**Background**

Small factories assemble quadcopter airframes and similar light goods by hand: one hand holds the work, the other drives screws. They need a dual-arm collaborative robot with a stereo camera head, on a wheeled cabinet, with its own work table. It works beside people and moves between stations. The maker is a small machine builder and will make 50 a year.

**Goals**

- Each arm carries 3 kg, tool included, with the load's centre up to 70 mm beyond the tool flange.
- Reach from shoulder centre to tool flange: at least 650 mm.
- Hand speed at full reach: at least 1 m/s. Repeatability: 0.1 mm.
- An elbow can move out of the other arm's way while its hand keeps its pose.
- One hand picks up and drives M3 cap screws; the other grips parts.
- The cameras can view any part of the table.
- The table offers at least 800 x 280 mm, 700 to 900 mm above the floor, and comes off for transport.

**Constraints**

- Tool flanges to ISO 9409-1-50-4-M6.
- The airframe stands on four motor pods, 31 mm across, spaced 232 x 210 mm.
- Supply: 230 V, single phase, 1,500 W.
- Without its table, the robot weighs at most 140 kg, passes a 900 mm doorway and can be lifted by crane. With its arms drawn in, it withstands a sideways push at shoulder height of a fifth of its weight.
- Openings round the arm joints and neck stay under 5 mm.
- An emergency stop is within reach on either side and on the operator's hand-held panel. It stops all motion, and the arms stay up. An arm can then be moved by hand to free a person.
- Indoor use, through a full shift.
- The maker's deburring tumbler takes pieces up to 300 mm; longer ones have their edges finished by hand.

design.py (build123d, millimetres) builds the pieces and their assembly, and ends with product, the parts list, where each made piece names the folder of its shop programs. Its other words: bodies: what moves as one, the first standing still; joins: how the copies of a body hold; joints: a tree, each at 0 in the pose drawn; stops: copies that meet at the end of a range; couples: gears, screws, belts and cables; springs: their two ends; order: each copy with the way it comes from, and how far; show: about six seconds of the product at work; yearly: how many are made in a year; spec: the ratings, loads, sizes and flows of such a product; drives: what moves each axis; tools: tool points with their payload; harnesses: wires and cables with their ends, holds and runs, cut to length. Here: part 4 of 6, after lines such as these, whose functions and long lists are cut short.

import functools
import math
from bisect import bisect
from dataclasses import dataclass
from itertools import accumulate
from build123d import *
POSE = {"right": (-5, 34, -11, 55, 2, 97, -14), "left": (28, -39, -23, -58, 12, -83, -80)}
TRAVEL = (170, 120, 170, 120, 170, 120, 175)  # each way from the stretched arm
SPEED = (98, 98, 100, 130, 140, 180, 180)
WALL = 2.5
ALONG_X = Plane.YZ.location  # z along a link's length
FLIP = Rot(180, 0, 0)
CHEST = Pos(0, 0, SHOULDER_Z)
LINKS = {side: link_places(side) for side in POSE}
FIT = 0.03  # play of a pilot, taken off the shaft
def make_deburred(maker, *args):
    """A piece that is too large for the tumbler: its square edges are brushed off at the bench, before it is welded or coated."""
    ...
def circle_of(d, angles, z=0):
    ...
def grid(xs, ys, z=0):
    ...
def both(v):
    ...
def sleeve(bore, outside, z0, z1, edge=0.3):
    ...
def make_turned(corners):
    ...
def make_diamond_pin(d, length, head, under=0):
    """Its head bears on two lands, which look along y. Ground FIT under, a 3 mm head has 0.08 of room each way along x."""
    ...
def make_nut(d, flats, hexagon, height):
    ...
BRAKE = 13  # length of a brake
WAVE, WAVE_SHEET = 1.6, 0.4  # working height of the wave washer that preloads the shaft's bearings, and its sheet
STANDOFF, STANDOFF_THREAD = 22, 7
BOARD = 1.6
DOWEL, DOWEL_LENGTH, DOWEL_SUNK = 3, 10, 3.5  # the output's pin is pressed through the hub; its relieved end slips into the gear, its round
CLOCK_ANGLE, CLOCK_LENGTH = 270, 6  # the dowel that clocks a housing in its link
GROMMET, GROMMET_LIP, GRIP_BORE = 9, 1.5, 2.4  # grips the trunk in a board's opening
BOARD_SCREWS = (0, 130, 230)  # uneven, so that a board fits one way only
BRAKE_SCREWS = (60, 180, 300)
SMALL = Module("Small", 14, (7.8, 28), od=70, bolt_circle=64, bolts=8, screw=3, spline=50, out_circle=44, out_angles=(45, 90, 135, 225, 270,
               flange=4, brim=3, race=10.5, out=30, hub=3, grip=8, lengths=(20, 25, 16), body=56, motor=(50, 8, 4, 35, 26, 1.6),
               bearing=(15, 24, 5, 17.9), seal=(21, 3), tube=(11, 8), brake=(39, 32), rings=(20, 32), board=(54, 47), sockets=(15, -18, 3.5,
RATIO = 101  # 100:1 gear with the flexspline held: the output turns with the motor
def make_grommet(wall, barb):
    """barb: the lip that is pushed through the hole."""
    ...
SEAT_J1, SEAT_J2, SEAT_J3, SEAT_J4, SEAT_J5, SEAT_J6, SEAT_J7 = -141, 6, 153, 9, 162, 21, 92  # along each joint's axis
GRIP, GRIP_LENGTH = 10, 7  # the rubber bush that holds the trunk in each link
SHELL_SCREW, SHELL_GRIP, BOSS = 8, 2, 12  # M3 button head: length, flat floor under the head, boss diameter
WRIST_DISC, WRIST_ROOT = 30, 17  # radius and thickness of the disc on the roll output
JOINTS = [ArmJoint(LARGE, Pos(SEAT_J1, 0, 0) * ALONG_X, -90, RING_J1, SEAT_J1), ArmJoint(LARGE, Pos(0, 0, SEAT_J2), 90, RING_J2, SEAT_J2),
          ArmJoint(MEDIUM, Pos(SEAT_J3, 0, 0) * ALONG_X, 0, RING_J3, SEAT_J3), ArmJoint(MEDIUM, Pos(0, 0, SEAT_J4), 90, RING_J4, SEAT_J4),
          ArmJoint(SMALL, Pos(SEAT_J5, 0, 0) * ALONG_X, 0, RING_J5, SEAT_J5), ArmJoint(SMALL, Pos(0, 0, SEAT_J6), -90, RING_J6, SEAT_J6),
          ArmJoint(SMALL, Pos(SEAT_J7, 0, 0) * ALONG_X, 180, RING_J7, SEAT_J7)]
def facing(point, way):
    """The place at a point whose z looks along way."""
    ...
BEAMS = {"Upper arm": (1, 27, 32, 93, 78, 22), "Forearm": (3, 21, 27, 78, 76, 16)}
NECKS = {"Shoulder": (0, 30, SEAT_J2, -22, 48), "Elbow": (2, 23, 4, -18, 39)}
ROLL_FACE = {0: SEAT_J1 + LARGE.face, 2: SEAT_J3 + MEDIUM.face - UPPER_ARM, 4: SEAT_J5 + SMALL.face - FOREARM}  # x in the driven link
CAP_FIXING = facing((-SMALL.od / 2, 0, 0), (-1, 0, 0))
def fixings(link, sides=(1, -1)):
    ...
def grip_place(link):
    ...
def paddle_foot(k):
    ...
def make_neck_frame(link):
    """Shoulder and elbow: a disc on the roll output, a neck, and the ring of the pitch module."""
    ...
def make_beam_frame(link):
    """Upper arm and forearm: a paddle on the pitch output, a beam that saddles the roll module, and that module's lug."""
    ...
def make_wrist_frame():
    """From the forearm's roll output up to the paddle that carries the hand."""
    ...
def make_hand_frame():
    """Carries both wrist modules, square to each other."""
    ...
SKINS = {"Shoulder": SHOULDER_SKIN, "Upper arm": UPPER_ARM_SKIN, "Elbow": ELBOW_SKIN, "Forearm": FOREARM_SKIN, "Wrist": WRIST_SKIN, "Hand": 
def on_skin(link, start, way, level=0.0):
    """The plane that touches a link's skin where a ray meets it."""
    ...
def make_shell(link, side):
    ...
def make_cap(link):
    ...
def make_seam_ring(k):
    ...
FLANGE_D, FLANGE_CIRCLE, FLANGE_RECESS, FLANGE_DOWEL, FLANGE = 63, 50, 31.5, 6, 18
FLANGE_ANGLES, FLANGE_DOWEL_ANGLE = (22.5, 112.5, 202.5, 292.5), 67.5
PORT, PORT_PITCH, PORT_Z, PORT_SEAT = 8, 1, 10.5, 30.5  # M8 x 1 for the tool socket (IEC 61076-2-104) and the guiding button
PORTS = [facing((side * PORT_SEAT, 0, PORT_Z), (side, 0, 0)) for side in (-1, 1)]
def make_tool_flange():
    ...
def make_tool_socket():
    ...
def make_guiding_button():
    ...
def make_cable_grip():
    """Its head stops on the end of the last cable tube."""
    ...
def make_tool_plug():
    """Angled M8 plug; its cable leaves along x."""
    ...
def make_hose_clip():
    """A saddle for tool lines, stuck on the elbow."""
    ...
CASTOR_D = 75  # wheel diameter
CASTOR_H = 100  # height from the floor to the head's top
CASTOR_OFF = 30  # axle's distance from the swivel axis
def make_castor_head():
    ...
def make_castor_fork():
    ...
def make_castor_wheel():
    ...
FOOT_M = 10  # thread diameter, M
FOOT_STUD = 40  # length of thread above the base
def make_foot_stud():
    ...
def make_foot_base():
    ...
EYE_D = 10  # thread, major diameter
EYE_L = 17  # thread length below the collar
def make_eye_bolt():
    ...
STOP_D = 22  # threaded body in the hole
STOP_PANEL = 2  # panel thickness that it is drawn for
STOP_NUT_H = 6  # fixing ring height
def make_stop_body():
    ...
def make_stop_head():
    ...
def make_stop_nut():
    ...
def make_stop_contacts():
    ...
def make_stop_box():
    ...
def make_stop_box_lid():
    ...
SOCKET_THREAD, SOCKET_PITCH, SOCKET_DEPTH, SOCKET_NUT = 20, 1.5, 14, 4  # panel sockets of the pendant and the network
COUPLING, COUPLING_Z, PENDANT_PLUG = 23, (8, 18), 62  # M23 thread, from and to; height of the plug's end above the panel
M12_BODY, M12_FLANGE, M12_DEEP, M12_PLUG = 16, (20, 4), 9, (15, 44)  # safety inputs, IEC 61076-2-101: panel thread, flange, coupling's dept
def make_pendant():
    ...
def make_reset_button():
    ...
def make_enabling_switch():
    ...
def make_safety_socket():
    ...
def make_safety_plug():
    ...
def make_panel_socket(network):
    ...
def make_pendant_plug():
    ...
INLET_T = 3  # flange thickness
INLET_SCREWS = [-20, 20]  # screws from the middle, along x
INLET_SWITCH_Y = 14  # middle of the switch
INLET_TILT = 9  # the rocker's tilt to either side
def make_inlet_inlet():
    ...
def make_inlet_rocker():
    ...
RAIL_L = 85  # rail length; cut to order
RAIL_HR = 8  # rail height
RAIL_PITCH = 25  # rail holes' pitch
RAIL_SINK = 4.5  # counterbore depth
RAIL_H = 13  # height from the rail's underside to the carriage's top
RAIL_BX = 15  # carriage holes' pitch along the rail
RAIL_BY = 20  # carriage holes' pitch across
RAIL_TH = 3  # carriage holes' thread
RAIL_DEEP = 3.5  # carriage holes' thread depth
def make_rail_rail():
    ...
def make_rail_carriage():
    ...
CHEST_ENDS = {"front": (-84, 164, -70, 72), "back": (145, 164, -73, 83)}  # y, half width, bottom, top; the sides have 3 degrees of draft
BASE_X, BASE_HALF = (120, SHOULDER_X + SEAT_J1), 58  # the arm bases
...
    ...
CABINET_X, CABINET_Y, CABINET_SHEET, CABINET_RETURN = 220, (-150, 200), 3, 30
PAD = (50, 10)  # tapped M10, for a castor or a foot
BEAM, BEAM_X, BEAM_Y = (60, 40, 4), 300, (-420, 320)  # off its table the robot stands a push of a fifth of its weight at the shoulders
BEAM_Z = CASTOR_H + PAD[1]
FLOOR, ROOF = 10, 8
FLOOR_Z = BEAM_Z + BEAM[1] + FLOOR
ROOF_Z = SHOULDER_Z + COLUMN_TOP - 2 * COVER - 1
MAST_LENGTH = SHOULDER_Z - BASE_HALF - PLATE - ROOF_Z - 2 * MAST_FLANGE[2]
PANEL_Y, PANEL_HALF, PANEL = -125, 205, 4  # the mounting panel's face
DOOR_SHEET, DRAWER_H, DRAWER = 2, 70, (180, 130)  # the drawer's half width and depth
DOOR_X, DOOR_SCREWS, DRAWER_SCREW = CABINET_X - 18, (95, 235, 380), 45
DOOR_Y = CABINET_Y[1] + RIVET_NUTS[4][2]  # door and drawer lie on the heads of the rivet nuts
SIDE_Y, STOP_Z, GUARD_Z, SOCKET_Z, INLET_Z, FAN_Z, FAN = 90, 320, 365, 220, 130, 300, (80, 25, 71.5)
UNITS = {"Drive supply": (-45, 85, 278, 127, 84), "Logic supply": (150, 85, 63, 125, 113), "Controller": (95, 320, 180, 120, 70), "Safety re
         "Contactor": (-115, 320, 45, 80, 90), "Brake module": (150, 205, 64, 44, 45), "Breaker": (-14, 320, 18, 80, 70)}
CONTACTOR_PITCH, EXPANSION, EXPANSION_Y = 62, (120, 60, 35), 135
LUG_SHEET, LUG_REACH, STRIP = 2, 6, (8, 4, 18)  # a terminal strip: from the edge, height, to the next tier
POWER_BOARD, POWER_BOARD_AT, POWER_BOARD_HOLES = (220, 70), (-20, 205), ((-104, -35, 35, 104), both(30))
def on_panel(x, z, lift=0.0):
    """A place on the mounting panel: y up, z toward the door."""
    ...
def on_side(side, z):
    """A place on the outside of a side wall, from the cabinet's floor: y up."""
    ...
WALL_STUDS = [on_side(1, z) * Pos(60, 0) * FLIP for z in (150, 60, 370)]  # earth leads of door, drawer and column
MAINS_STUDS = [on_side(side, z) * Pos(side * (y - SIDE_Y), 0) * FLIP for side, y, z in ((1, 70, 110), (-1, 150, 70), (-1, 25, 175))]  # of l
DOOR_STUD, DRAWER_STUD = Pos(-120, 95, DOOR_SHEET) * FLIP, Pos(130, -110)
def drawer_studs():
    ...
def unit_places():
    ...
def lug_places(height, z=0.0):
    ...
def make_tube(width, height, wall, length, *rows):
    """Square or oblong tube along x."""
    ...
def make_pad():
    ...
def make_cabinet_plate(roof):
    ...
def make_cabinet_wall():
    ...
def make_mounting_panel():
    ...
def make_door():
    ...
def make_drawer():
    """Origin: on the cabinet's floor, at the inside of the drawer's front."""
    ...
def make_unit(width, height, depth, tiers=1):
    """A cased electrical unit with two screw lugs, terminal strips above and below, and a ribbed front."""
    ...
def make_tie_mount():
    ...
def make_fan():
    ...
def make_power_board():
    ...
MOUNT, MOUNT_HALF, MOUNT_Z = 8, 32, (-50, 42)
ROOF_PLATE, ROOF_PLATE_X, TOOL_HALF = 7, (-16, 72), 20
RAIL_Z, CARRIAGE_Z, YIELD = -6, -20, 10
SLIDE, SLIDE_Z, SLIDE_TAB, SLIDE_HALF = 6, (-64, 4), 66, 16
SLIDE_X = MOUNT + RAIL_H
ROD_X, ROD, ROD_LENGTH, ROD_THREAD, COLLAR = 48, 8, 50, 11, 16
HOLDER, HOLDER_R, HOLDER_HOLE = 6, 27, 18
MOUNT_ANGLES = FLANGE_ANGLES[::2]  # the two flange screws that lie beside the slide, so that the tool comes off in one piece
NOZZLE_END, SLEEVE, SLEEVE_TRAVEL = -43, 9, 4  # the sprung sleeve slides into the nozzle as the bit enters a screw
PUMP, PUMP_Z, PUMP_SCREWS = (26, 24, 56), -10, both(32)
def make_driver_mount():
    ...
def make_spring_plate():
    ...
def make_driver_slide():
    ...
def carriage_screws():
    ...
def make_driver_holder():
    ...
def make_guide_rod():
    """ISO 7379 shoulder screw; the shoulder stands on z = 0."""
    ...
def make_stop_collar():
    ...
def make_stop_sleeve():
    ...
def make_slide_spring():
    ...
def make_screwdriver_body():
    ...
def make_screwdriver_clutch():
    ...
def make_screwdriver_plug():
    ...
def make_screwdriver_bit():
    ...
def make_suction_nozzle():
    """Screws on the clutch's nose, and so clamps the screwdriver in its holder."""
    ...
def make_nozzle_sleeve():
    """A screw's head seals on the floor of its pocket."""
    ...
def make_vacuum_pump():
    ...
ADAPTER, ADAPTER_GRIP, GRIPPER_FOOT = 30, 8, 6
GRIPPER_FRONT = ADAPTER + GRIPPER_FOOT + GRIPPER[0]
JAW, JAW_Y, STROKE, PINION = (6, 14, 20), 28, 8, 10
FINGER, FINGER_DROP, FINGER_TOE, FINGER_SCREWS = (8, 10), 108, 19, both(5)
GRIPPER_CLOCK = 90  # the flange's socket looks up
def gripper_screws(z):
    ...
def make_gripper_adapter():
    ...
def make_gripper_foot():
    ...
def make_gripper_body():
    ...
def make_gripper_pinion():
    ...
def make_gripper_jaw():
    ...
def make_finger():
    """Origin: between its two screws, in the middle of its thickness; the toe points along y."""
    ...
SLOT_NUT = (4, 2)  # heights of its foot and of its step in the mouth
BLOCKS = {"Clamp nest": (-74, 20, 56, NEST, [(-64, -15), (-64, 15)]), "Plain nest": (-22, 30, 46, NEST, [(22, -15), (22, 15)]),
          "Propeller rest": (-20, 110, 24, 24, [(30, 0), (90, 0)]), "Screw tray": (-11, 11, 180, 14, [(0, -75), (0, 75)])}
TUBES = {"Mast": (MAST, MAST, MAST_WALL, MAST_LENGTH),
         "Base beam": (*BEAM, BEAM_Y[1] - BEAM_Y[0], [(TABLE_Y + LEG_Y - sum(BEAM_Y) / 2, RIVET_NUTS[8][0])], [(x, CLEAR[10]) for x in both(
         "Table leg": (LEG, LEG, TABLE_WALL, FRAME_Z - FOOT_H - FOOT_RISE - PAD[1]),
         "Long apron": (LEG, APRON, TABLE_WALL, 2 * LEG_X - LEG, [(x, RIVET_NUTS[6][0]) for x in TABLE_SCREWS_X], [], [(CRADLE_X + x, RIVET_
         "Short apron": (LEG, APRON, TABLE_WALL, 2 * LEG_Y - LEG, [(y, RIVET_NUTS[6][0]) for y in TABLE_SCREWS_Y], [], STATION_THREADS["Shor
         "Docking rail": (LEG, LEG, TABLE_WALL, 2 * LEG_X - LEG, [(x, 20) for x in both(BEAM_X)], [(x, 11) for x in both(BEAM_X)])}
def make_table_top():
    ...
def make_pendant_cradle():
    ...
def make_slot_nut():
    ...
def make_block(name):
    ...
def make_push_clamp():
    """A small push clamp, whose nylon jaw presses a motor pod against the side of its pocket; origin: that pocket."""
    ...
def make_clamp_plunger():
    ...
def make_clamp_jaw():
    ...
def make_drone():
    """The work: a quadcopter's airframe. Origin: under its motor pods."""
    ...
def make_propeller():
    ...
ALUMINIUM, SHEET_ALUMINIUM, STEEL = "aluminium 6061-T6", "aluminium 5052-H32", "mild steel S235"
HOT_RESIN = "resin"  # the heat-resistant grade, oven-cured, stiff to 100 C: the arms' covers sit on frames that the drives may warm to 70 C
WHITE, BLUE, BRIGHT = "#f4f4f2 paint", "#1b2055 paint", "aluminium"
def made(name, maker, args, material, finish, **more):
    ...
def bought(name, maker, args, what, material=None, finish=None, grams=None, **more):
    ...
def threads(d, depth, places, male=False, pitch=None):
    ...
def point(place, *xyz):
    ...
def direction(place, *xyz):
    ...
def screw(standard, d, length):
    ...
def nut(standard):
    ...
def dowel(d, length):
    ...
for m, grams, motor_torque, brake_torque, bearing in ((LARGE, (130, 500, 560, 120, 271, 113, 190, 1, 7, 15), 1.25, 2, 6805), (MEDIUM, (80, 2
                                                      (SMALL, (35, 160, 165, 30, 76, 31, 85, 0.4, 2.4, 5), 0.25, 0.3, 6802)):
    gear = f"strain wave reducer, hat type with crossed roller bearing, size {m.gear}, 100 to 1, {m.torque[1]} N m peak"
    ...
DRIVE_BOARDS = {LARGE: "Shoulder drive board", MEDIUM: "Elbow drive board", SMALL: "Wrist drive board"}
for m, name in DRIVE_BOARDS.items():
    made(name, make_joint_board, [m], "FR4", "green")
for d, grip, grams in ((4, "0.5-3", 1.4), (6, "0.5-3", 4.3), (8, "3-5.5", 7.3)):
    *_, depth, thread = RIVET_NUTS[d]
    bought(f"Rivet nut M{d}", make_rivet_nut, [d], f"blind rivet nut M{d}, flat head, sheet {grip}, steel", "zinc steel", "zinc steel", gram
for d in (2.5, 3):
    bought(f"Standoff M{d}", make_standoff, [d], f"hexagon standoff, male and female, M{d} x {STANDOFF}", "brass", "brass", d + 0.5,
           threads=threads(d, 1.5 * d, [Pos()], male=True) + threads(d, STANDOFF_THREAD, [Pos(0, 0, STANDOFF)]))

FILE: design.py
for link in SKINS:
    maker, args = (make_neck_frame, [link]) if link in NECKS else (make_beam_frame, [link]) if link in BEAMS else (make_wrist_frame if link == "Wrist" else make_hand_frame, [])
    made(f"{link} frame", maker, args, ALUMINIUM, BRIGHT)
    made(f"{link} shell A", make_shell, [link, 1], HOT_RESIN, WHITE)
    made(f"{link} shell B", make_shell, [link, -1], HOT_RESIN, WHITE)
made("Upper arm cap", make_cap, ["Upper arm"], HOT_RESIN, BLUE)
made("Hand cap", make_cap, ["Hand"], HOT_RESIN, BLUE)
for k in range(7):
    made(f"Seam ring J{k + 1}", make_seam_ring, [k], ALUMINIUM, BLUE)
made("Tool flange", make_tool_flange, [], ALUMINIUM, BRIGHT)
bought("Tool socket", make_tool_socket, [], "M8 panel socket, 4 poles, 4 A, front mounting M8 x 1, with leads", "brass", "nickel", 6,
       threads=threads(PORT, 9, [Pos()], male=True, pitch=PORT_PITCH) + threads(PORT, 5, [Pos(0, 0, 8)], male=True, pitch=PORT_PITCH))
bought("Tool plug", make_tool_plug, [], "M8 angled plug, 4 poles, 4 A", "pa6", "black plastic", 9, threads=threads(PORT, 5, [Pos(0, 0, 8)], pitch=PORT_PITCH))
bought("Guiding button", make_guiding_button, [], "panel push button M8 x 1, 24 V, with leads", "stainless steel 304", "bright steel", 5, threads=threads(PORT, 9, [Pos()], male=True, pitch=PORT_PITCH))
bought("Cable grip", make_cable_grip, [], "split rubber cable bushing 8 x 7 with a head, grips 2.5 to 3.5 mm", "rubber", "black rubber", 0.3)
bought("Guard ring", make_turned, [sleeve(SMALL.tube[1] - 1, SMALL.tube[1] + 0.45, WRIST_ROOT - 5, WRIST_ROOT + 0.5)], "rubber grommet sleeve 8.5 x 5.5", "rubber", "black rubber", 0.2)
bought("Hose clip", make_hose_clip, [], "self-adhesive cable saddle 22 x 15", "pa6", "white plastic", 3)

made("Arm base", make_arm_base, [], ALUMINIUM, BRIGHT)
made("Top shoulder plate", make_shoulder_plate, [True], ALUMINIUM, BRIGHT)
made("Lower shoulder plate", make_shoulder_plate, [False], ALUMINIUM, BRIGHT)
made("Chest web", make_chest_web, [], STEEL, "zinc steel")
made("Lifting post", make_lifting_post, [], "steel C45", "zinc steel")
bought("Eye bolt", make_eye_bolt, [], "eye bolt DIN580 M10, 230 kg, steel C15E, zinc-plated", "forged steel C15E", "zinc steel", 93, threads=threads(EYE_D, EYE_L, [Pos()], male=True))
for which in CHEST_ENDS:
    made(f"Chest {which} shell", make_chest_shell, [which], "ABS", WHITE)
    made(f"Column {which} cover", make_deburred, [make_column_cover, which], SHEET_ALUMINIUM, BLUE)
    made(f"Pedestal {which} cover", make_deburred, [make_column_cover, which], SHEET_ALUMINIUM, WHITE, folder=f"column_{which}_cover")
made("Chest block", make_chest_block, [], "resin", "white plastic")
made("Chest collar left", make_chest_collar, [1], "resin", WHITE)
made("Chest collar right", make_chest_collar, [-1], "resin", WHITE)
made("Chest deck", make_deck, [], "resin", BLUE)
made("Chest tray left", make_chest_tray, [1], "resin", BLUE)
made("Chest tray right", make_chest_tray, [-1], "resin", BLUE)
made("Bulkhead", make_bulkhead, [], STEEL, WHITE)
made("Mast flange", make_mast_flange, [], STEEL, WHITE)
for name, sizes, grams in (("Diamond pin", (FRAME_DOWEL, MAST_FLANGE[2] + FRAME_DOWEL_SUNK, FRAME_DOWEL_SUNK), 3), ("Hub diamond pin", (DOWEL, DOWEL_LENGTH, DOWEL_SUNK, FIT), 0.5),
                           ("Servo diamond pin", (DOWEL, CLOCK_LENGTH, CLOCK_LENGTH / 2, FIT), 0.3)):
    bought(name, make_diamond_pin, sizes, f"diamond dowel pin {sizes[0]} x {sizes[1]}, hardened, shank ground to m6", "hardened tool steel", "ground steel", grams)

SERVO = "hollow-shaft geared servo actuator 44 mm, 24 V, CAN, 1.2 N m, 3 N m peak"
bought("Neck servo case", make_servo_case, [], SERVO, "aluminium", "black paint", 115, threads=threads(3, 7, [p * FLIP for p in circle_of(SERVO_BACK, SERVO_ANGLES)]))
bought("Neck servo output", make_servo_output, [], SERVO, "steel", "bright steel", 30, threads=threads(3, 7, circle_of(SERVO_OUT, SERVO_ANGLES, SERVO_LENGTH)))
made("Neck", make_neck, [], ALUMINIUM, BLUE)
made("Camera bar", make_camera_bar, [], STEEL, "zinc steel")
made("Camera wedge", make_camera_wedge, [], ALUMINIUM, BRIGHT)
bought("Camera", make_camera, [], "industrial USB camera 29 x 29, 1/1.8 inch, with 4 mm lens, 5 V 1.5 W", "aluminium", "black paint", 85, threads=threads(3, 7, camera_screws()))
bought("Vision unit", make_vision_unit, [], "stereo vision processor module, 24 V 5 W, Ethernet", "aluminium", "black paint", 45)
made("Head shell", make_head_shell, [], "resin", WHITE)
made("Brow", make_brow, [], "resin", BLUE)
made("Visor", make_visor, [], "acrylic", "#3a4258 smoke-tinted plastic")  # passes a quarter of the light: the cameras look through it
made("Visor frame", make_visor_frame, [], "resin", "#3a4258 paint")
made("Neck shutter", make_neck_shutter, [], "resin", BLUE)
bought("Neck grip", make_neck_grip, [], f"split rubber cable insert {NECK_BORE} x {GRIP_LENGTH} with a head, two ways, grips 2.5 to 3.5 mm", "rubber", "black rubber", 6)
bought("Bar grommet", make_grommet, [BAR_SHEET, GROMMET_LIP / 3], f"split rubber cable grommet for a {GROMMET} mm hole in {BAR_SHEET} mm sheet, grips 2.5 to 3.5 mm", "rubber", "black rubber", 0.4)

for name, sizes in TUBES.items():
    made(name, make_deburred, [make_tube, *sizes], STEEL, WHITE)
made("Foot pad", make_pad, [], STEEL, WHITE)
made("Cabinet floor", make_deburred, [make_cabinet_plate, False], STEEL, WHITE)
made("Cabinet roof", make_deburred, [make_cabinet_plate, True], STEEL, WHITE)
made("Cabinet wall", make_deburred, [make_cabinet_wall], STEEL, WHITE)
made("Mounting panel", make_mounting_panel, [], STEEL, WHITE)
made("Cabinet door", make_deburred, [make_door], STEEL, WHITE)
made("Drawer", make_deburred, [make_drawer], STEEL, WHITE)
made("Distribution board", make_power_board, [], "FR4", "green")
CASTOR = "swivel castor, stem or bolt hole 75 x 25, M10 x 25, brake, 60 kg"
bought("Castor head", make_castor_head, [], CASTOR, "zinc steel", "zinc steel", 63, threads=threads(10, 25, [FLIP], male=True))
bought("Castor fork", make_castor_fork, [], CASTOR, "zinc steel", "zinc steel", 156)
bought("Castor wheel", make_castor_wheel, [], CASTOR, "rubber", "grey", 101)
for name, what, finish, grams in (("Drive supply", "enclosed power supply 230 V to 48 V, 1500 W", "aluminium", 3000), ("Logic supply", "enclosed power supply 230 V to 24 V, 240 W", "aluminium", 1000),
                                  ("Controller", "industrial computer, four cores, disk, 3 x CAN, Ethernet, 24 V 40 W", "black paint", 1600),
                                  ("Safety relay", "configurable safety relay 24 V, 12 safe inputs (stop, guard, enabling switch, mode, watchdog), delayed outputs, monitored reset", "#e8c020 plastic", 220),
                                  ("Contactor", "two-pole DC contactor 48 V 40 A, 24 V coil with suppressor, mirror contact", "grey plastic", 480),
                                  ("Breaker", "miniature circuit breaker, one pole, 60 V DC, 16 A", "grey plastic", 110),
                                  ("Brake module", "brake chopper with resistor, 48 V 100 W", "aluminium", 250)):
    bought(name, make_unit, [*UNITS[name][2:], 2 if name == "Safety relay" else 1], what, "pa6" if "plastic" in finish else "aluminium", finish, grams)
bought("Expansion module", make_unit, EXPANSION, "input and output module, 16 channels, CAN, 24 V", "pa6", "grey plastic", 180)
bought("Tie mount", make_tie_mount, [], "self-adhesive cable tie mount 19 x 19", "pa6", "white plastic", 1)
bought("Fan", make_fan, [], "fan 80 x 25, 24 V 2 W, threaded inserts", "pbt", "black plastic", 85, threads=threads(4, FAN[1], grid(both(FAN[2] / 2), both(FAN[2] / 2))))
STOP = "emergency stop station 68 x 68, 40 mm head, twist release, 2 NC, with an M20 cable gland"
bought("Stop box", make_stop_box, [], STOP, "pc", "grey plastic", 80)
bought("Stop box lid", make_stop_box_lid, [], STOP, "pc", "#e8c020 plastic", 40)
bought("Stop button body", make_stop_body, [], STOP, "pa6", "black plastic", 14, threads=threads(STOP_D, 12.5, [Pos(0, 0, -0.5)], male=True, pitch=1.5))
bought("Stop button head", make_stop_head, [], STOP, "pa6", "red plastic", 14)
bought("Stop button nut", make_stop_nut, [], STOP, "pa6", "grey plastic", 4, threads=threads(STOP_D, STOP_NUT_H, [Pos(0, 0, -STOP_PANEL)], pitch=1.5))
bought("Stop button contacts", make_stop_contacts, [], STOP, "pa6", "grey plastic", 28)
TEACH = "teach pendant with touch screen, emergency stop 2 NC, two-channel three-position enabling switch, reset button and mode key switch, Ethernet, 24 V 8 W"
bought("Pendant", make_pendant, [], TEACH, "ABS", "grey plastic", 950)
bought("Pendant stop button", make_stop_head, [], TEACH, "pa6", "red plastic", 14)
bought("Reset button", make_reset_button, [], TEACH, "pa6", "blue plastic", 1)
bought("Enabling switch", make_enabling_switch, [], TEACH, "pa6", "#e8c020 plastic", 8)
SOCKET_BODY = threads(SOCKET_THREAD, SOCKET_DEPTH, [Pos()], male=True, pitch=SOCKET_PITCH)
M23 = (COUPLING, COUPLING_Z[1] - COUPLING_Z[0], [Pos(0, 0, COUPLING_Z[1])])
bought("Pendant socket", make_panel_socket, [False], "M23 panel socket, 17 poles, M20 x 1.5, with leads", "zinc", "nickel", 45, threads=SOCKET_BODY + threads(*M23, male=True, pitch=1))
bought("Pendant plug", make_pendant_plug, [], "M23 cable plug, 17 poles", "zinc", "nickel", 75, threads=threads(*M23, pitch=1))
bought("Network socket", make_panel_socket, [True], "RJ45 panel socket, M20 x 1.5, with patch lead", "pa6", "black plastic", 15, threads=SOCKET_BODY)
bought("Socket nut", make_nut, [SOCKET_THREAD, 24, SOCKET_NUT, SOCKET_NUT], "lock nut M20 x 1.5", "brass", "nickel", 6, threads=threads(SOCKET_THREAD, SOCKET_NUT, [Pos(0, 0, SOCKET_NUT)], pitch=SOCKET_PITCH))
for name, poles, plug in (("Stop", 8, "cable plug for two cables"), ("Guard", 4, "bridging plug")):
    mouth = [Pos(0, 0, M12_FLANGE[1])]
    bought(f"{name} socket", make_safety_socket, [], f"M12 panel socket, {poles} poles, M16 x 1.5, with leads", "brass", "nickel", 20,
           threads=threads(M12_BODY, SOCKET_DEPTH, [Pos()], male=True, pitch=SOCKET_PITCH) + threads(12, M12_DEEP, mouth, pitch=1))
    bought(f"{name} plug", make_safety_plug, [], f"M12 {plug}, {poles} poles", "pa6", "black plastic", 15, threads=threads(12, M12_DEEP - 1, mouth, male=True, pitch=1))
bought("Safety socket nut", make_nut, [M12_BODY, 19, SOCKET_NUT, SOCKET_NUT], "lock nut M16 x 1.5", "brass", "nickel", 4, threads=threads(M12_BODY, SOCKET_NUT, [Pos(0, 0, SOCKET_NUT)], pitch=SOCKET_PITCH))
INLET = "IEC appliance inlet with switch and fuse, C14, 10 A, screwed"
bought("Mains inlet", make_inlet_inlet, [], INLET, "pa6", "black plastic", 28)
bought("Mains rocker", make_inlet_rocker, [], INLET, "pc", "red plastic", 1.5)

made("Driver mount", make_driver_mount, [], ALUMINIUM, BRIGHT)
made("Spring plate", make_spring_plate, [], ALUMINIUM, BRIGHT)
made("Driver slide", make_driver_slide, [], ALUMINIUM, BRIGHT)
made("Driver holder", make_driver_holder, [], ALUMINIUM, BRIGHT)
made("Stop sleeve", make_stop_sleeve, [], ALUMINIUM, BRIGHT)
made("Stop collar", make_stop_collar, [], ALUMINIUM, BRIGHT)
made("Slide spring", make_slide_spring, [], "spring steel", "bright steel")
RAIL = f"profile rail and carriage miniature 12, standard, {RAIL_L} long, 2.84 kN"
bought("Guide rail", make_rail_rail, [], RAIL, "bearing steel", "ground steel", 55)
bought("Guide carriage", make_rail_carriage, [], RAIL, "bearing steel", "ground steel", 34, threads=threads(RAIL_TH, RAIL_DEEP, grid(both(RAIL_BX / 2), both(RAIL_BY / 2), RAIL_H)))
bought("Guide rod", make_guide_rod, [], f"shoulder screw {ROD} x {ROD_LENGTH}, M6, ISO 7379, 12.9", "alloy steel", "bright steel", 27, threads=threads(6, ROD_THREAD, [Pos()], male=True))
DRIVER = "electric screwdriver for robots, brushless motor, 24 V 36 W, 1.2 N m peak, 1000 rpm"
bought("Screwdriver body", make_screwdriver_body, [], DRIVER, "ABS", "#4a74e0 plastic", 270)
bought("Screwdriver clutch", make_screwdriver_clutch, [], DRIVER, "steel", "bright steel", 120, threads=threads(HOLDER_HOLE, HOLDER + 4, [Pos(0, 0, -4)], male=True, pitch=1))
bought("Screwdriver plug", make_screwdriver_plug, [], DRIVER, "zinc", "nickel", 12)
bought("Screwdriver bit", make_screwdriver_bit, [], DRIVER, "hardened tool steel", "blackened steel", 8)
NOZZLE = "vacuum pick-up nozzle for M3 screws, M18 x 1, with a sleeve that is sprung at 2 N"
bought("Suction nozzle", make_suction_nozzle, [], NOZZLE, "stainless steel 304", "bright steel", 46, threads=threads(HOLDER_HOLE, 9, [Pos(0, 0, -HOLDER)], pitch=1))
bought("Nozzle sleeve", make_nozzle_sleeve, [], NOZZLE, "stainless steel 304", "grey steel", 9)
bought("Vacuum pump", make_vacuum_pump, [], "electric vacuum generator: diaphragm pump, venting valve, inlet filter and vacuum sensor, CAN in and out, 24 V 4 W", "pa6", "black plastic", 65)
made("Gripper adapter", make_gripper_adapter, [], ALUMINIUM, BRIGHT)
made("Finger", make_finger, [], ALUMINIUM, BRIGHT)
HAND = "electric parallel gripper with servo motor, holding brake, rack and pinion, 24 V 2 A, 8 mm a jaw, 140 N"
bought("Gripper foot", make_gripper_foot, [], HAND, "aluminium", "aluminium", 50)
bought("Gripper body", make_gripper_body, [], HAND, "aluminium", "black paint", 420)
bought("Gripper pinion", make_gripper_pinion, [], HAND, "steel", "bright steel", 4)
bought("Gripper jaw", make_gripper_jaw, [], HAND, "steel", "blackened steel", 25, threads=threads(3, 5.5, [Pos(JAW[0], 0, z) * ALONG_X for z in FINGER_SCREWS]))

made("Table top", make_deburred, [make_table_top], "aluminium 6063-T6", BRIGHT)
made("Pendant cradle", make_pendant_cradle, [], STEEL, WHITE)
for name in BLOCKS:
    made(name, make_block, [name], ALUMINIUM, BRIGHT)
FOOT = "levelling foot, fixed base M10 x 40, base 40, 150 kg"
bought("Foot stud", make_foot_stud, [], FOOT, "zinc steel", "zinc steel", 27, threads=threads(FOOT_M, FOOT_STUD, [FLIP], male=True))
bought("Foot base", make_foot_base, [], FOOT, "pa6", "black plastic", 7)
bought("Slot nut", make_slot_nut, [], "slot nut M5 for a 6 mm slot", "zinc steel", "zinc steel", 3, threads=threads(5, sum(SLOT_NUT), [Pos(0, 0, SLOT_NUT[1])]))
CLAMP = "self-locking screw push clamp with nylon jaw, 100 N"
bought("Push clamp", make_push_clamp, [], CLAMP, "zinc steel", "zinc steel", 63)
bought("Push clamp plunger", make_clamp_plunger, [], CLAMP, "zinc steel", "zinc steel", 28)
bought("Push clamp jaw", make_clamp_jaw, [], CLAMP, "pa6", "#efe9c8 plastic", 12)
bought("Drone", make_drone, [], "quadcopter airframe 310 mm", "pa6", "black plastic", 520, prop=True)
bought("Propeller", make_propeller, [], "propeller 7 inch", "pa6", "black plastic", 6, prop=True)


# ---------------------------------------------------------------- putting it together
# Screws of joints, links, neck and tools, the standoffs and the castors' stems get medium thread locker.
# Bonds between metals are retaining compound, which lets go when it is heated; those of plastics are epoxy.
PLACES, BODIES, JOINS, JOINT_LIST, COUPLES, DRIVES = {}, {"frame": []}, [], [], [], []
X, Y, Z = Vector(1, 0, 0), Vector(0, 1, 0), Vector(0, 0, 1)


class Bench:
    """A sub-assembly in the making: where it lies, the body that it belongs to, and its steps."""

    def __init__(self, place=Pos(), body="frame", steps=None):
        self.place, self.body, self.steps = place, body, [] if steps is None else steps

    def at(self, place=Pos(), body=None):
        return Bench(self.place * place, body or self.body, self.steps)

    def aside(self, body=None):
        return Bench(self.place, body or self.body)

    def copy(self, name, place=Pos(), body=None):
        PLACES.setdefault(name, []).append(self.place * place)
        BODIES.setdefault(body or self.body, []).append(f"{name}-{len(PLACES[name])}")
        return BODIES[body or self.body][-1]

    def put(self, copies, way=Z, travel=60):
        """way: the direction that the copies come from, or a list of moves from their place outward."""
        moves = {"path": [[round(Vector(move).length * v, 4) for v in direction(self.place, *move)] for move in way]} if isinstance(way, list) else {"from": direction(self.place, *way), "travel": travel}
        self.steps.append({"put": copies, **moves})

    def fit(self, name, place=Pos(), way=Z, travel=60, **joins):
        """One copy in one step; press=other and the like name its joins."""
        copy = self.copy(name, place)
        self.put([copy], way, travel)
        for how, others in joins.items():
            JOINS.extend([copy, other, how] for other in ([others] if isinstance(others, str) else others))
        return copy

    def fasten(self, name, places, travel=45, axis=Z):
        """Screws, each along its own axis."""
        ways = {}
        for place in places:
            ways.setdefault(tuple(direction(place, *axis)), []).append(self.copy(name, place))
        for way, copies in ways.items():
            self.put(copies, way, travel)
        return [copy for copies in ways.values() for copy in copies]

    def anchor(self, name, places, into, how, way=1):
        """Rivet nuts, studs or inserts, each along its own axis."""
        JOINS.extend([copy, into, how] for copy in self.fasten(name, places, 25, way * Z))

    def pin(self, d, length, sunk, places, into):
        """Dowels, pressed into the holes whose mouths are at places."""
        self.anchor(dowel(d, length), [p * Pos(0, 0, -sunk) for p in places], into, "press")

    def mount(self, name, group, way=Z, travel=120):
        self.steps.append({"group": name, "steps": group.steps})
        self.put(["@" + name], way, travel)


def joint(name, kind, on, moves, place, axis=Z, **more):
    JOINT_LIST.append({"name": name, "type": kind, "on": on, "moves": moves, "at": point(place), "axis": direction(place, *axis), **more})


def drive(name, by, rated, peak, speed, **more):
    DRIVES.append({"joint": name, "by": by, "rated": rated, "peak": peak, "speed": speed, **more})


MODULES = {}  # the copies of each module that wires reach


def build_module(name, k, housing, fixed, output, driven):
    """One joint module on the bench. housing, output: the places of its two sides; fixed, driven: their bodies."""
    m, rotor = JOINTS[k].module, name + " rotor"
    size, bench = m.name + " ", Bench(housing, fixed)
    case = bench.fit(size + "housing")
    spindle = bench.aside(rotor)
    shaft = spindle.fit(size + "motor shaft")
    magnets = spindle.fit(size + "rotor", way=-Z, glue=shaft)
    spindle.fit(size + "tube bush", Pos(0, 0, m.shaft_end), -Z, press=shaft)

    def bearing(z, way):
        outer, inner = bench.copy(size + "bearing outer ring", Pos(0, 0, z)), bench.copy(size + "bearing inner ring", Pos(0, 0, z), rotor)
        bench.put([outer, inner], way)
        JOINS.append([inner, shaft, "press"])
        return outer

    JOINS.append([bearing(m.back, -Z), case, "glue"])  # a sleeve backs its inner ring while the shaft is pressed in
    stator = bench.fit(size + "stator", glue=case)
    bench.mount(rotor, spindle, travel=70)
    bearing(m.flange, Z)
    bench.fit(size + "wave washer", Pos(0, 0, m.lip - WAVE))
    lid = bench.aside()
    lid.fit(size + "shaft seal", Pos(0, 0, m.lip + 1), press=lid.fit(size + "bearing shield"))
    bench.mount(name + " shield", lid, travel=50)
    spline, wave = bench.copy(size + "circular spline", housing.inverse() * output, driven), bench.copy(size + "wave generator", body=rotor)
    race = bench.copy(size + "crossed roller ring")
    bench.put([bench.copy(size + "flexspline"), race, spline, wave])  # greased, with liquid gasket under its brim
    bench.fasten(screw("ISO4762", m.screw, m.lengths[0]), circle_of(m.bolt_circle, m.own_angles, m.race_top))
    brake, disc = bench.copy(size + "brake"), bench.copy(size + "brake disc", body=rotor)
    bench.put([brake, disc], -Z)
    JOINS.extend([[wave, shaft, "glue"], [disc, shaft, "glue"]])
    bench.fasten(screw("ISO4762", m.small, 16), [p * FLIP for p in circle_of(m.brake[1], BRAKE_SCREWS, m.back - BRAKE + 3)])
    bench.at(body=rotor).fit(size + "motor encoder ring", way=-Z, glue=shaft)
    nose, liner = Bench(output, driven, bench.steps), Bench(output, driven)
    hub = liner.fit(size + "output hub", glue=spline)
    liner.fit("Hub diamond pin", Pos(m.out_circle / 2, 0, m.out - DOWEL_SUNK + DOWEL_LENGTH) * FLIP, -Z, 25, press=hub)  # the bare hub lies on the anvil, so that the gear takes no force
    tube = liner.fit(size + "cable tube", way=-Z, glue=hub)
    liner.fit(size + "felt washer", Pos(0, 0, m.out - 2), -Z, 110, glue=hub)
    nose.mount(name + " hub", liner)  # before the tube's bond has set, so that the bush centres it
    nose.fit(size + "output encoder ring", way=-Z, glue=tube)
    bench.fasten(f"Standoff M{m.small}", [p * FLIP for p in circle_of(m.board[1], BOARD_SCREWS, m.back)])
    card = bench.at(Pos(0, 0, m.board_z) * Rot(0, 180, 0)).aside()
    board = card.fit(DRIVE_BOARDS[m])
    card.fit("Encoder read head", Pos(-m.head_radius, 0) * FLIP, -Z, solder=board)
    grommet = card.fit("Board grommet", press=board)
    bench.mount(name + " board", card, -Z, 60)
    bench.fasten(screw("ISO4762", m.small, 6), [p * FLIP for p in circle_of(m.board[1], BOARD_SCREWS, m.board_z - BOARD)])
    bench.fit(f"Seam ring J{k + 1}", glue=race)
    if k == 6:  # the flange's lead is threaded and plugged now, while the board lies open
        nose.fit("Cable grip", Pos(0, 0, m.face), press=tube)
    MODULES[name] = {"place": housing, "board": board, "stator": stator, "brake": brake, "hub": hub, "grommet": grommet}
    joint(rotor, "hinge", fixed, rotor, housing)
    COUPLES.append({"follows": rotor, "drive": name, "ratio": -RATIO if k == 5 else RATIO, "between": [wave, spline], "unit": True})
    drive(name, [stator, magnets], *m.torque, SPEED[k], brake=True)
    return bench


FRAMES, TRUNK_GRIPS = {}, {}

def build_arm(robot, side):
    places, bodies = LINKS[side], ["frame"] + [f"{side} {link.lower()}" for link in (*SKINS, "Flange")]
    links = [robot.at(place, body) for place, body in zip(places, bodies)]
    faces = [Pos(ROLL_FACE[0], 0, 0) * ALONG_X, Pos(0, 0, paddle_foot(1)) * Rot(0, 0, 180), Pos(ROLL_FACE[2], 0, 0) * ALONG_X, Pos(0, 0, paddle_foot(3)) * Rot(0, 0, 180),
             Pos(ROLL_FACE[4], 0, 0) * ALONG_X * Rot(0, 0, -90), Pos(0, 0, paddle_foot(5)), Pos(SEAT_J7 + SMALL.face, 0, 0) * ALONG_X]
    hand = links[6].aside()
    FRAMES[side, 6] = hand.fit("Hand frame")

    def module(k, carrier, driven):
        m, name = JOINTS[k].module, f"{side} J{k + 1}"
        housing = JOINTS[k].housing * Rot(0, 0, 180 * (k == 0 and side == "right"))
        joint(name, "hinge", bodies[k], bodies[k + 1], places[k + 1] * (faces[k] if k != 5 else Pos(0, 0, paddle_foot(5))), range=[-TRAVEL[k] - POSE[side][k], TRAVEL[k] - POSE[side][k]])
        unit = build_module(name, k, carrier.place * housing, carrier.body, driven.place * faces[k] * Pos(0, 0, -m.face), driven.body)
        carrier.at(housing).pin(DOWEL, CLOCK_LENGTH, DOWEL_SUNK, circle_of(m.bolt_circle, [CLOCK_ANGLE]), FRAMES[side, 6 if carrier is hand else k])
        carrier.at(housing).mount(name, unit)
        carrier.at(housing).fasten(screw("ISO4762", m.screw, m.lengths[1]), circle_of(m.bolt_circle, m.link_angles, m.race_top))

    def output_screws(k, driven):
        m = JOINTS[k].module
        grip = WRIST_ROOT if k == 4 else m.grip
        length = m.lengths[2] - m.grip + grip
        driven.at(faces[k]).fasten(screw("ISO4762", m.screw, length), circle_of(m.out_circle, m.out_angles, grip), 40 if k < 4 and k % 2 else max(length, 20) if k < 6 else 80)

    for k, link in enumerate(list(SKINS)[:5]):
        module(k, links[k], links[k + 1])
        FRAMES[side, k + 1] = links[k + 1].fit(f"{link} frame", way=Z if k % 2 else X)
        output_screws(k, links[k + 1])
        TRUNK_GRIPS[side, k] = links[k + 1].fit("Trunk grip", grip_place(link), travel=30, press=FRAMES[side, k + 1])
    links[5].at(faces[4]).fit("Guard ring", way=[15 * Z, 60 * X], glue=FRAMES[side, 5])
    module(5, hand, links[5])  # the wrist's pitch module rides in the hand, and its output stands still
    module(6, hand, links[7])
    links[6].mount(f"{side} hand", hand, -Z, 40)
    output_screws(5, links[5])
    flange = links[7].at(faces[6])
    FRAMES[side, 7] = flange.fit("Tool flange")
    output_screws(6, links[7])
    flange.fasten("Tool socket", PORTS[:1])
    flange.fasten("Guiding button", PORTS[1:])


# the shell inside a bend comes in round its neighbour: the joint that is bent, and the moves on the +y side
INSIDE_BEND = {"Shoulder": (1, [(0, 59, 0), (0, 0, -150)]), "Upper arm": (1, [(0, 14, 0), (54, 90, 0)]), "Forearm": (3, [(0, 50, 0), (20, 20, 70)]),
               "Hand": (5, [(0, 20, 0), (0, 22, -17), (0, 0, -90)]), "Wrist": (5, [(0, 44, 0), (0, 10, 120)])}


def cover_arm(robot, side):
    for k in (0, 1, 2, 3, 5, 4):
        link = list(SKINS)[k]
        bench, (bent, moves) = robot.at(LINKS[side][k + 1], f"{side} {link.lower()}"), INSIDE_BEND.get(link, (0, []))
        ways = {s: [(x, s * y, z) for x, y, z in moves] if moves and s * POSE[side][bent] > 0 else s * Y for s in (1, -1)}
        halves = {1: bench.fit(f"{link} shell A", way=ways[1], travel=70)}
        if link == "Upper arm":
            bench.fit("Upper arm cap", way=-Z, travel=80, glue=halves[1])
        halves[-1] = bench.fit(f"{link} shell B", way=ways[-1], travel=70)
        places = fixings(link)
        if link == "Hand":
            bench.fit("Hand cap", way=-Z, travel=80)
            places.append(CAP_FIXING)
        bench.fasten(screw("ISO7380", 3, SHELL_SCREW), [p * Pos(0, 0, SHELL_GRIP) for p in places], 35 if link == "Shoulder" else 20)
        if (side, link) == ("right", "Forearm"):
            for way in ((-12, -44, 20), (-20, -11, 30), (-12, 34, 28)):
                spot = on_skin(link, (0, 0, 48), way)
                bench.at(Plane(spot.origin, x_dir=X - spot.z_dir * spot.z_dir.X, z_dir=spot.z_dir).location).fit("Hose clip", glue=halves[1 if way[1] > 0 else -1])


EARTH_STUDS = {}
RING_TERMINAL = 0.8


def earth_studs(bench, places, sheet, thickness):
    """Studs on a spot that is masked from the coat, each with the nut that clamps its ring terminal."""
    bench.anchor("Clinch stud", places, sheet, "press", -1)
    EARTH_STUDS[sheet] = [(stud, thickness) for stud, *_ in JOINS[-len(places):]]
    bench.fasten(nut("ISO10511 M4"), [p * Pos(0, 0, thickness + RING_TERMINAL) for p in places])


def build_cabinet(robot):
    floor = robot.fit("Cabinet floor", Pos(0, 0, FLOOR_Z))  # MIG fillet welds throughout
    castors = []
    for x in both(BEAM_X):
        beam = robot.fit("Base beam", Pos(x, sum(BEAM_Y) / 2, BEAM_Z + BEAM[1] / 2) * Rot(0, 0, 90), -Z, weld=floor)
        for y, _ in TUBES["Base beam"][5]:
            castors.append(Pos(x, sum(BEAM_Y) / 2 + y, CASTOR_H))
            robot.fit("Foot pad", castors[-1] * Pos(0, 0, PAD[1]), -Z, weld=beam)
    panel = robot.fit("Mounting panel", on_panel(0, 0), weld=floor)
    wall = robot.fit("Cabinet wall", Pos(0, 0, FLOOR_Z), travel=420, weld=floor)
    robot.fit("Cabinet roof", Pos(0, 0, ROOF_Z), weld=[wall, panel])
    robot.at(on_panel(0, 0, CABINET_Y[1] - PANEL_Y)).anchor("Rivet nut M4", grid(both(DOOR_X), (DRAWER_SCREW, *DOOR_SCREWS)), wall, "stake")
    earth_studs(robot.at(Pos(0, 0, FLOOR_Z)), WALL_STUDS + MAINS_STUDS, wall, CABINET_SHEET)
    for n, place in enumerate(castors, 1):
        castor = robot.at(place * Rot(0, 0, 90))
        castor.put([castor.copy("Castor head"), castor.copy("Castor fork", body=f"castor fork {n}"), castor.copy("Castor wheel", body=f"castor wheel {n}")], -Z)
        joint(f"castor swivel {n}", "hinge", "frame", f"castor fork {n}", castor.place)
        joint(f"castor wheel {n}", "hinge", f"castor fork {n}", f"castor wheel {n}", castor.place * Pos(CASTOR_OFF, 0, CASTOR_D / 2 - CASTOR_H), Y)

    column = robot.aside()
    mast = column.fit("Mast", Pos(0, MAST_Y, ROOF_Z + MAST_FLANGE[2] + MAST_LENGTH / 2) * Rot(0, 90, 0))
    ends = [column.at(Pos(0, 0, ROOF_Z + MAST_FLANGE[2] + z) * Rot(0, turn, 0)) for z, turn in ((0, 180), (MAST_LENGTH, 0))]
    flanges = [end.fit("Mast flange", weld=mast) for end in ends]  # welded all round and inspected while the tube is bare
    for z in (foot + z for foot in COVER_FEET.values() for z in COVER_SCREWS):
        column.fit("Bulkhead", Pos(0, 0, z), Y, 2 * MAST, weld=mast)  # each is welded on its open side
    for end, flange in zip(ends, flanges):
        for name, place in zip((dowel(FRAME_DOWEL, MAST_FLANGE[2] + FRAME_DOWEL_SUNK), "Diamond pin"), mast_dowels(0)):
            end.fit(name, place, travel=25, press=flange)
    robot.mount("column core", column)
    bolts = robot.fasten(screw("ISO4762", 8, 20), [p * FLIP for p in mast_bolts(ROOF_Z - ROOF)])
    EARTH_STUDS[mast] = [(bolts[-1], 0)]

    for name, place, height in unit_places():
        robot.at(place).fit(name, way=[150 * Z, -20 * X, 250 * Z] if name == "Safety relay" else Z, travel=400)
        robot.at(place).fasten(screw("ISO4762", 4, 8), lug_places(height, LUG_SHEET))
    inlet, fan = (robot.at(Pos(0, 0, FLOOR_Z) * on_side(side, z)) for side, z in ((-1, INLET_Z), (1, FAN_Z)))
    for name, side, z in (("Pendant socket", -1, SOCKET_Z), ("Network socket", 1, SOCKET_Z), ("Stop socket", -1, STOP_Z), ("Guard socket", -1, GUARD_Z)):
        port = robot.at(Pos(0, 0, FLOOR_Z) * on_side(side, z))
        port.fit(name)
        port.fit("Socket nut" if z == SOCKET_Z else "Safety socket nut", Pos(0, 0, -CABINET_SHEET) * FLIP, -Z)
    inlet.put([inlet.copy("Mains inlet"), inlet.copy("Mains rocker", body="mains rocker")])
    joint("mains rocker", "hinge", "frame", "mains rocker", inlet.place * Pos(0, INLET_SWITCH_Y, INLET_T - 1), Y, range=[0, 2 * INLET_TILT])
    inlet.fasten(screw("ISO10642", 3, 8), grid(INLET_SCREWS, [0], INLET_T))
    fan.fit("Fan", Pos(0, 0, -CABINET_SHEET), -Z)
    fan.fasten(screw("ISO7380", 4, 10), grid(both(FAN[2] / 2), both(FAN[2] / 2)))
    board = robot.at(on_panel(*POWER_BOARD_AT))
    board.fasten("Standoff M3", grid(*POWER_BOARD_HOLES))
    board.fit("Distribution board", Pos(0, 0, STANDOFF), travel=400)
    board.fasten(screw("ISO4762", 3, 6), grid(*POWER_BOARD_HOLES, STANDOFF + BOARD))


def close_cabinet(robot):
    drawer = robot.at(Pos(0, DOOR_Y, FLOOR_Z)).aside()
    tray = drawer.fit("Drawer")
    drawer.anchor("Clinch stud", drawer_studs()[:2], tray, "press", -1)
    earth_studs(drawer, [DRAWER_STUD], tray, DOOR_SHEET)
    module = drawer.at(Pos(0, EXPANSION_Y - DOOR_Y, DOOR_SHEET))
    module.fit("Expansion module")
    module.fasten(nut("ISO10511 M4"), lug_places(EXPANSION[1], LUG_SHEET))
    robot.mount("drawer", drawer, Y, 150)
    back = robot.at(on_panel(0, 0, DOOR_Y - PANEL_Y))
    door = back.aside()
    earth_studs(door, [DOOR_STUD], door.fit("Cabinet door"), DOOR_SHEET)
    back.mount("door", door, travel=60)
    back.fasten(screw("ISO7380", 4, 12), grid(both(DOOR_X), (DRAWER_SCREW, *DOOR_SCREWS), DOOR_SHEET))


def pin_servo(bench, places, into):
    """A dowel and a diamond pin for each face of a servo, pressed half way in."""
    for k, name in enumerate((dowel(DOWEL, CLOCK_LENGTH), "Servo diamond pin")):
        bench.anchor(name, [p * Pos(0, 0, -CLOCK_LENGTH / 2) for p in places[k::2]], into, "press")


def build_shoulders(robot):
    chest, frame = robot.at(CHEST), robot.at(CHEST).aside()
    low, high = -BASE_HALF - PLATE, BASE_HALF + PLATE
    plate = frame.fit("Lower shoulder plate", Pos(0, 0, low))
    frame.pin(FRAME_DOWEL, 2 * FRAME_DOWEL_SUNK, FRAME_DOWEL_SUNK, grid(both(BASE_MIDDLE), BASE_DOWELS, -BASE_HALF), plate)
    for side, sign in zip(POSE, (-1, 1)):
        FRAMES[side, 0] = frame.fit("Arm base", Plane((sign * BASE_X[1], 0, 0), x_dir=Y, z_dir=sign * X).location)
    frame.fasten(screw("ISO4762", 6, 16), [p * FLIP for p in grid(both(BASE_MIDDLE), BASE_SCREWS, low + 6.5)])
    chest.mount("shoulder frame", frame)
    chest.fasten(screw("ISO4762", 8, 20), mast_bolts(-BASE_HALF))
    for side in POSE:
        build_arm(robot, side)
    lid = chest.aside()
    plate = lid.fit("Top shoulder plate", Pos(0, 0, high))
    for place in grid(both(EYE_AT[0]), [EYE_AT[1]], high):
        lid.fit("Lifting post", place)
    # Each post is turned until its own eye bolt, tried in it, seats fore and aft; then its screw is tightened to 40 N m, with thread locker.
    lid.fasten(screw("ISO4762", EYE_D, 25), [p * FLIP for p in grid(both(EYE_AT[0]), [EYE_AT[1]], BASE_HALF)])
    pan = lid.at(Pos(*NECK_AT, high))
    pin_servo(pan, servo_dowels(), plate)
    pan.put([pan.copy("Neck servo case"), pan.copy("Neck servo output", body="neck")])
    pan.fasten(screw("ISO4762", 3, 16), [p * FLIP for p in circle_of(SERVO_BACK, SERVO_ANGLES, -PLATE)])
    chest.mount("top plate", lid)
    chest.fasten(screw("ISO4762", 6, 16), grid(both(BASE_MIDDLE), BASE_SCREWS, high - 6.5))
    web = chest.at(Plane.XZ.offset(BASE_HALF).location)
    web.fit("Chest web")
    web.fasten(screw("ISO4762", 6, 16), web_screws())
    for name, (on, at, along, way) in TIE_MOUNTS.items():
        TIES[name] = robot.fit("Tie mount", Plane(at, x_dir=along, z_dir=way).location, [30 * way, 400 * Y], glue=on)


def cover_body(robot):
    for name, foot in COVER_FEET.items():
        for which, way in (("front", -Y), ("back", Y)):
            robot.fit(f"{name} {which} cover", Pos(0, 0, foot), way, 180)
            robot.fasten(screw("ISO7380", 4, 10), cover_screw_places(which, foot + COVER_SCREWS[0]))
    chest, front = robot.at(CHEST), robot.at(CHEST).aside()
    shell = front.fit("Chest front shell")
    for side, name in ((1, "left"), (-1, "right")):
        front.fit(f"Chest collar {name}", way=side * X, glue=shell)
    for n, place in enumerate(grid(both(BLOCK_X), [BLOCK_SCREW_Y], -BASE_HALF), 1):
        block = front.at(place).aside()
        block.anchor("Insert", [FLIP], block.fit("Chest block", glue=shell), "glue")
        front.mount(f"chest block {n}", block, Y)
    chest.mount("chest front", front, -Y)
    chest.fasten(screw("ISO4762", 3, 16), [p * FLIP for p in grid(both(BLOCK_X), [BLOCK_SCREW_Y], -BASE_HALF - PLATE)])
    chest.fit("Chest back shell", way=Y, travel=120)
    chest.fasten(screw("ISO7380", 4, 10), back_screw_places())
    for side, name in ((1, "left"), (-1, "right")):
        chest.fit(f"Chest tray {name}", way=-Z)
        chest.fasten(screw("ISO4762", 3, 16), [Pos(side * x, y, -BASE_HALF - PLATE - 10) * FLIP for x, y in TRAY_SCREWS], 200)
    robot.fasten(screw("ISO7380", 4, 10), [p for foot in COVER_FEET.values() for which in CHEST_ENDS for p in cover_screw_places(which, foot + COVER_SCREWS[1])])
    chest.fit("Chest deck")


def build_head(robot):
    neck, head = robot.at(HEAD_PLACE, "neck"), robot.at(HEAD_PLACE, "head")
    post = neck.aside()
    pin_servo(post, neck_dowels(), post.fit("Neck"))
    neck.mount("neck post", post, travel=60)
    neck.fasten(screw("ISO4762", 3, 12), circle_of(SERVO_OUT, SERVO_ANGLES, NECK_Z + NECK_CHEEK))
    neck.fit("Neck grip", Pos(0, 0, NECK_TOP), press="Neck-1")
    tilt = head.at(TILT_SERVO)
    tilt.put([tilt.copy("Neck servo case"), tilt.copy("Neck servo output", body="neck")], -Z)
    neck.at(TILT_SERVO).fasten(screw("ISO4762", 3, 12), circle_of(SERVO_OUT, SERVO_ANGLES, SERVO_LENGTH + NECK_CHEEK))
    eyes = head.aside()
    bar = eyes.fit("Camera bar")
    pin_servo(eyes, bar_dowels(), bar)
    eyes.anchor("Bar grommet", [p * FLIP for p in bar_grommets()], bar, "press", -1)
    for n, x in enumerate(both(CAMERA_X), 1):
        eye = eyes.at(Pos(x, BAR_Y, CAMERA_Z) * CAMERA_SEAT).aside()
        eye.fit("Camera")
        eye.fit("Camera wedge", way=Y)
        eye.fasten(screw("ISO4762", 3, 8), camera_screws(WEDGE_GRIP))
        eyes.mount(f"camera {n}", eye, -Y, 60)
    eyes.fasten(screw("ISO4762", 3, 8), [bar_back(*p) for p in WEDGE_HOLES])
    eyes.fit("Vision unit", Pos(VISION_X, BAR_Y + BAR_SHEET, VISION_Z), Y)
    eyes.fasten(screw("ISO4762", 3, 16), vision_screws(VISION[2]))
    head.mount("stereo camera", eyes, X)
    tilt.fasten(screw("ISO4762", 3, 8), [p * FLIP for p in circle_of(SERVO_BACK, SERVO_ANGLES, -BAR_SHEET)])
    for turn in (0, 180):
        neck.at(Rot(0, 0, turn)).fit("Neck shutter", way=Y, glue="Neck-1")
    face = head.aside()
    brow = face.fit("Brow")
    face.anchor("Insert", [bar_back(*p, -BAR_SHEET) for p in HEAD_SCREWS], brow, "glue")
    face.fit("Visor", way=-Y, glue=face.fit("Visor frame", way=-Z, glue=brow))
    head.mount("face", face, -Y)
    head.fit("Head shell", way=Y, travel=90)
    head.fasten(screw("ISO4762", 3, 10), [bar_back(*p, WALL) for p in HEAD_SCREWS])
    robot.at(CHEST).fasten("Eye bolt", [p * Rot(0, 0, 90) for p in grid(both(EYE_AT[0]), [EYE_AT[1]], DECK_TOP)])
    joint("head pan", "hinge", "frame", "neck", HEAD_PLACE * Pos(0, 0, NECK_Z), range=[-90, 90])
    joint("head tilt", "hinge", "neck", "head", HEAD_PLACE * Pos(NECK[0] / 2, 0, 0), X, range=[-30, 30])
    for n, name in enumerate(("head pan", "head tilt"), 1):
        drive(name, [f"Neck servo case-{n}", f"Neck servo output-{n}"], 1.2, 3, 60)


def build_screwdriver(robot):
    flange = robot.at(RIGHT_TOOL, "right flange")
    tool = flange.aside()
    slide = tool.at(body="driver slide")
    mount = tool.fit("Driver mount")
    tool.fit(dowel(FLANGE_DOWEL, 12), ALONG_X * circle_of(FLANGE_CIRCLE, [FLANGE_DOWEL_ANGLE], -6)[0], -X, press=mount)
    tool.fit("Vacuum pump", Pos(MOUNT / 2, MOUNT_HALF, PUMP_Z), Y)
    tool.fasten(screw("ISO4762", 3, 6), [facing((MOUNT / 2, MOUNT_HALF + 2, PUMP_Z + z), Y) for z in PUMP_SCREWS])
    upright = lambda z: Plane((MOUNT, 0, z), x_dir=Z, z_dir=X).location
    tool.put([tool.copy("Guide rail", upright(RAIL_Z)), slide.copy("Guide carriage", upright(CARRIAGE_Z))], X)
    tool.at(upright(RAIL_Z)).fasten(screw("ISO4762", 3, 10), grid(both(1.5 * RAIL_PITCH), [0], RAIL_HR - RAIL_SINK))
    slide.fit("Driver slide", way=X)
    slide.fasten(screw("ISO4762", 3, 8), [p * Pos(0, 0, -1) for p in carriage_screws()])
    slide.fit("Driver holder", Pos(0, 0, SLIDE_Z[0]), -Z)
    slide.fasten(screw("ISO4762", 3, 12), [p * FLIP for p in grid([SLIDE_X + SLIDE / 2], (-11, 0, 11), SLIDE_Z[0] - HOLDER)])
    rod = slide.at(Pos(ROD_X, 0, SLIDE_Z[1]))
    rod.fit("Stop sleeve")
    rod.fit("Slide spring")
    tool.fit("Spring plate", Pos(0, 0, MOUNT_Z[1]))
    tool.fasten(screw("ISO10642", 4, 12), grid([MOUNT / 2], both(12), MOUNT_Z[1] + ROOF_PLATE))
    rod.fit("Stop collar")
    rod.fit("Guide rod", travel=70)
    rod.fasten(nut("ISO4032 M6"), [Pos(0, 0, -SLIDE) * FLIP], 20)
    TIES["screwdriver"] = tool.fit("Tie mount", Pos(ROOF_PLATE_X[0] + 10, 0, MOUNT_Z[1] + ROOF_PLATE) * Rot(0, 0, 90), glue="Spring plate-1")
    driver = slide.at(DRIVER_PLACE)
    driver.put([*(driver.copy("Screwdriver " + part) for part in ("body", "clutch", "plug")), driver.copy("Screwdriver bit", body="bit")], travel=80)
    driver.put([driver.copy("Suction nozzle"), driver.copy("Nozzle sleeve", body="nozzle sleeve")], -Z, 70)
    flange.mount("screwdriver", tool, X, 40)
    flange.at(ALONG_X).fasten(screw("ISO10642", 6, 16), circle_of(FLANGE_CIRCLE, MOUNT_ANGLES, MOUNT))
    joint("nozzle sleeve", "slide", "driver slide", "nozzle sleeve", driver.place * Pos(0, 0, NOZZLE_END), range=[0, SLEEVE_TRAVEL])
    joint("driver slide", "slide", "right flange", "driver slide", RIGHT_TOOL * Pos(SLIDE_X, 0, CARRIAGE_Z), range=[0, YIELD])
    joint("bit", "hinge", "driver slide", "bit", driver.place, -Z)
    drive("bit", ["Screwdriver clutch-1", "Screwdriver bit-1"], 0.25, 1.2, 6000)  # the motor lies in the screwdriver's body, behind the clutch


def build_gripper(robot):
    tool = robot.at(LEFT_TOOL, "left flange")
    round_parts, adapter = tool.at(ALONG_X), tool.at(ALONG_X).aside()
    adapter.fit(dowel(FLANGE_DOWEL, 12), circle_of(FLANGE_CIRCLE, [FLANGE_DOWEL_ANGLE - GRIPPER_CLOCK], -6)[0], -Z, press=adapter.fit("Gripper adapter"))
    round_parts.mount("gripper adapter", adapter, travel=40)
    round_parts.fasten(screw("ISO4762", 6, 16), circle_of(FLANGE_CIRCLE, FLANGE_ANGLES, ADAPTER_GRIP))
    pinion = Pos(0, 0, GRIPPER_FRONT - 6)
    jaws = {side: tool.at(Pos(GRIPPER_FRONT, side * JAW_Y, 0), f"jaw {n}") for n, side in enumerate((1, -1), 1)}
    tool.put([round_parts.copy("Gripper foot", Pos(0, 0, ADAPTER)), tool.copy("Gripper body"), round_parts.copy("Gripper pinion", pinion, "pinion"),
              *(jaw.copy("Gripper jaw", Pos() if side > 0 else FLIP) for side, jaw in jaws.items())], X)
    round_parts.fasten(screw("ISO4762", 4, 12), gripper_screws(ADAPTER + GRIPPER_FOOT))
    for side, jaw in jaws.items():
        jaw.fit("Finger", Pos(JAW[0] + FINGER[0] / 2, 0, 0) * Rot(0, 0, 180 * (side > 0)), X)
        jaw.fasten(screw("ISO4762", 3, 12), [Pos(JAW[0] + FINGER[0], 0, z) * ALONG_X for z in FINGER_SCREWS])
        joint(jaw.body, "slide", "left flange", jaw.body, jaw.place, -side * Y, range=[0, STROKE])
    joint("pinion", "hinge", "left flange", "pinion", round_parts.place * pinion)
    COUPLES.append({"follows": "pinion", "drive": "jaw 1", "ratio": math.degrees(2 / PINION), "between": ["Gripper pinion-1", "Gripper jaw-1"], "unit": True})
    COUPLES.append({"follows": "jaw 2", "drive": "pinion", "ratio": math.radians(PINION / 2), "between": ["Gripper jaw-2", "Gripper pinion-1"], "unit": True})
    drive("jaw 1", ["Gripper body-1", "Gripper pinion-1"], 54, 140, 40, brake=True)
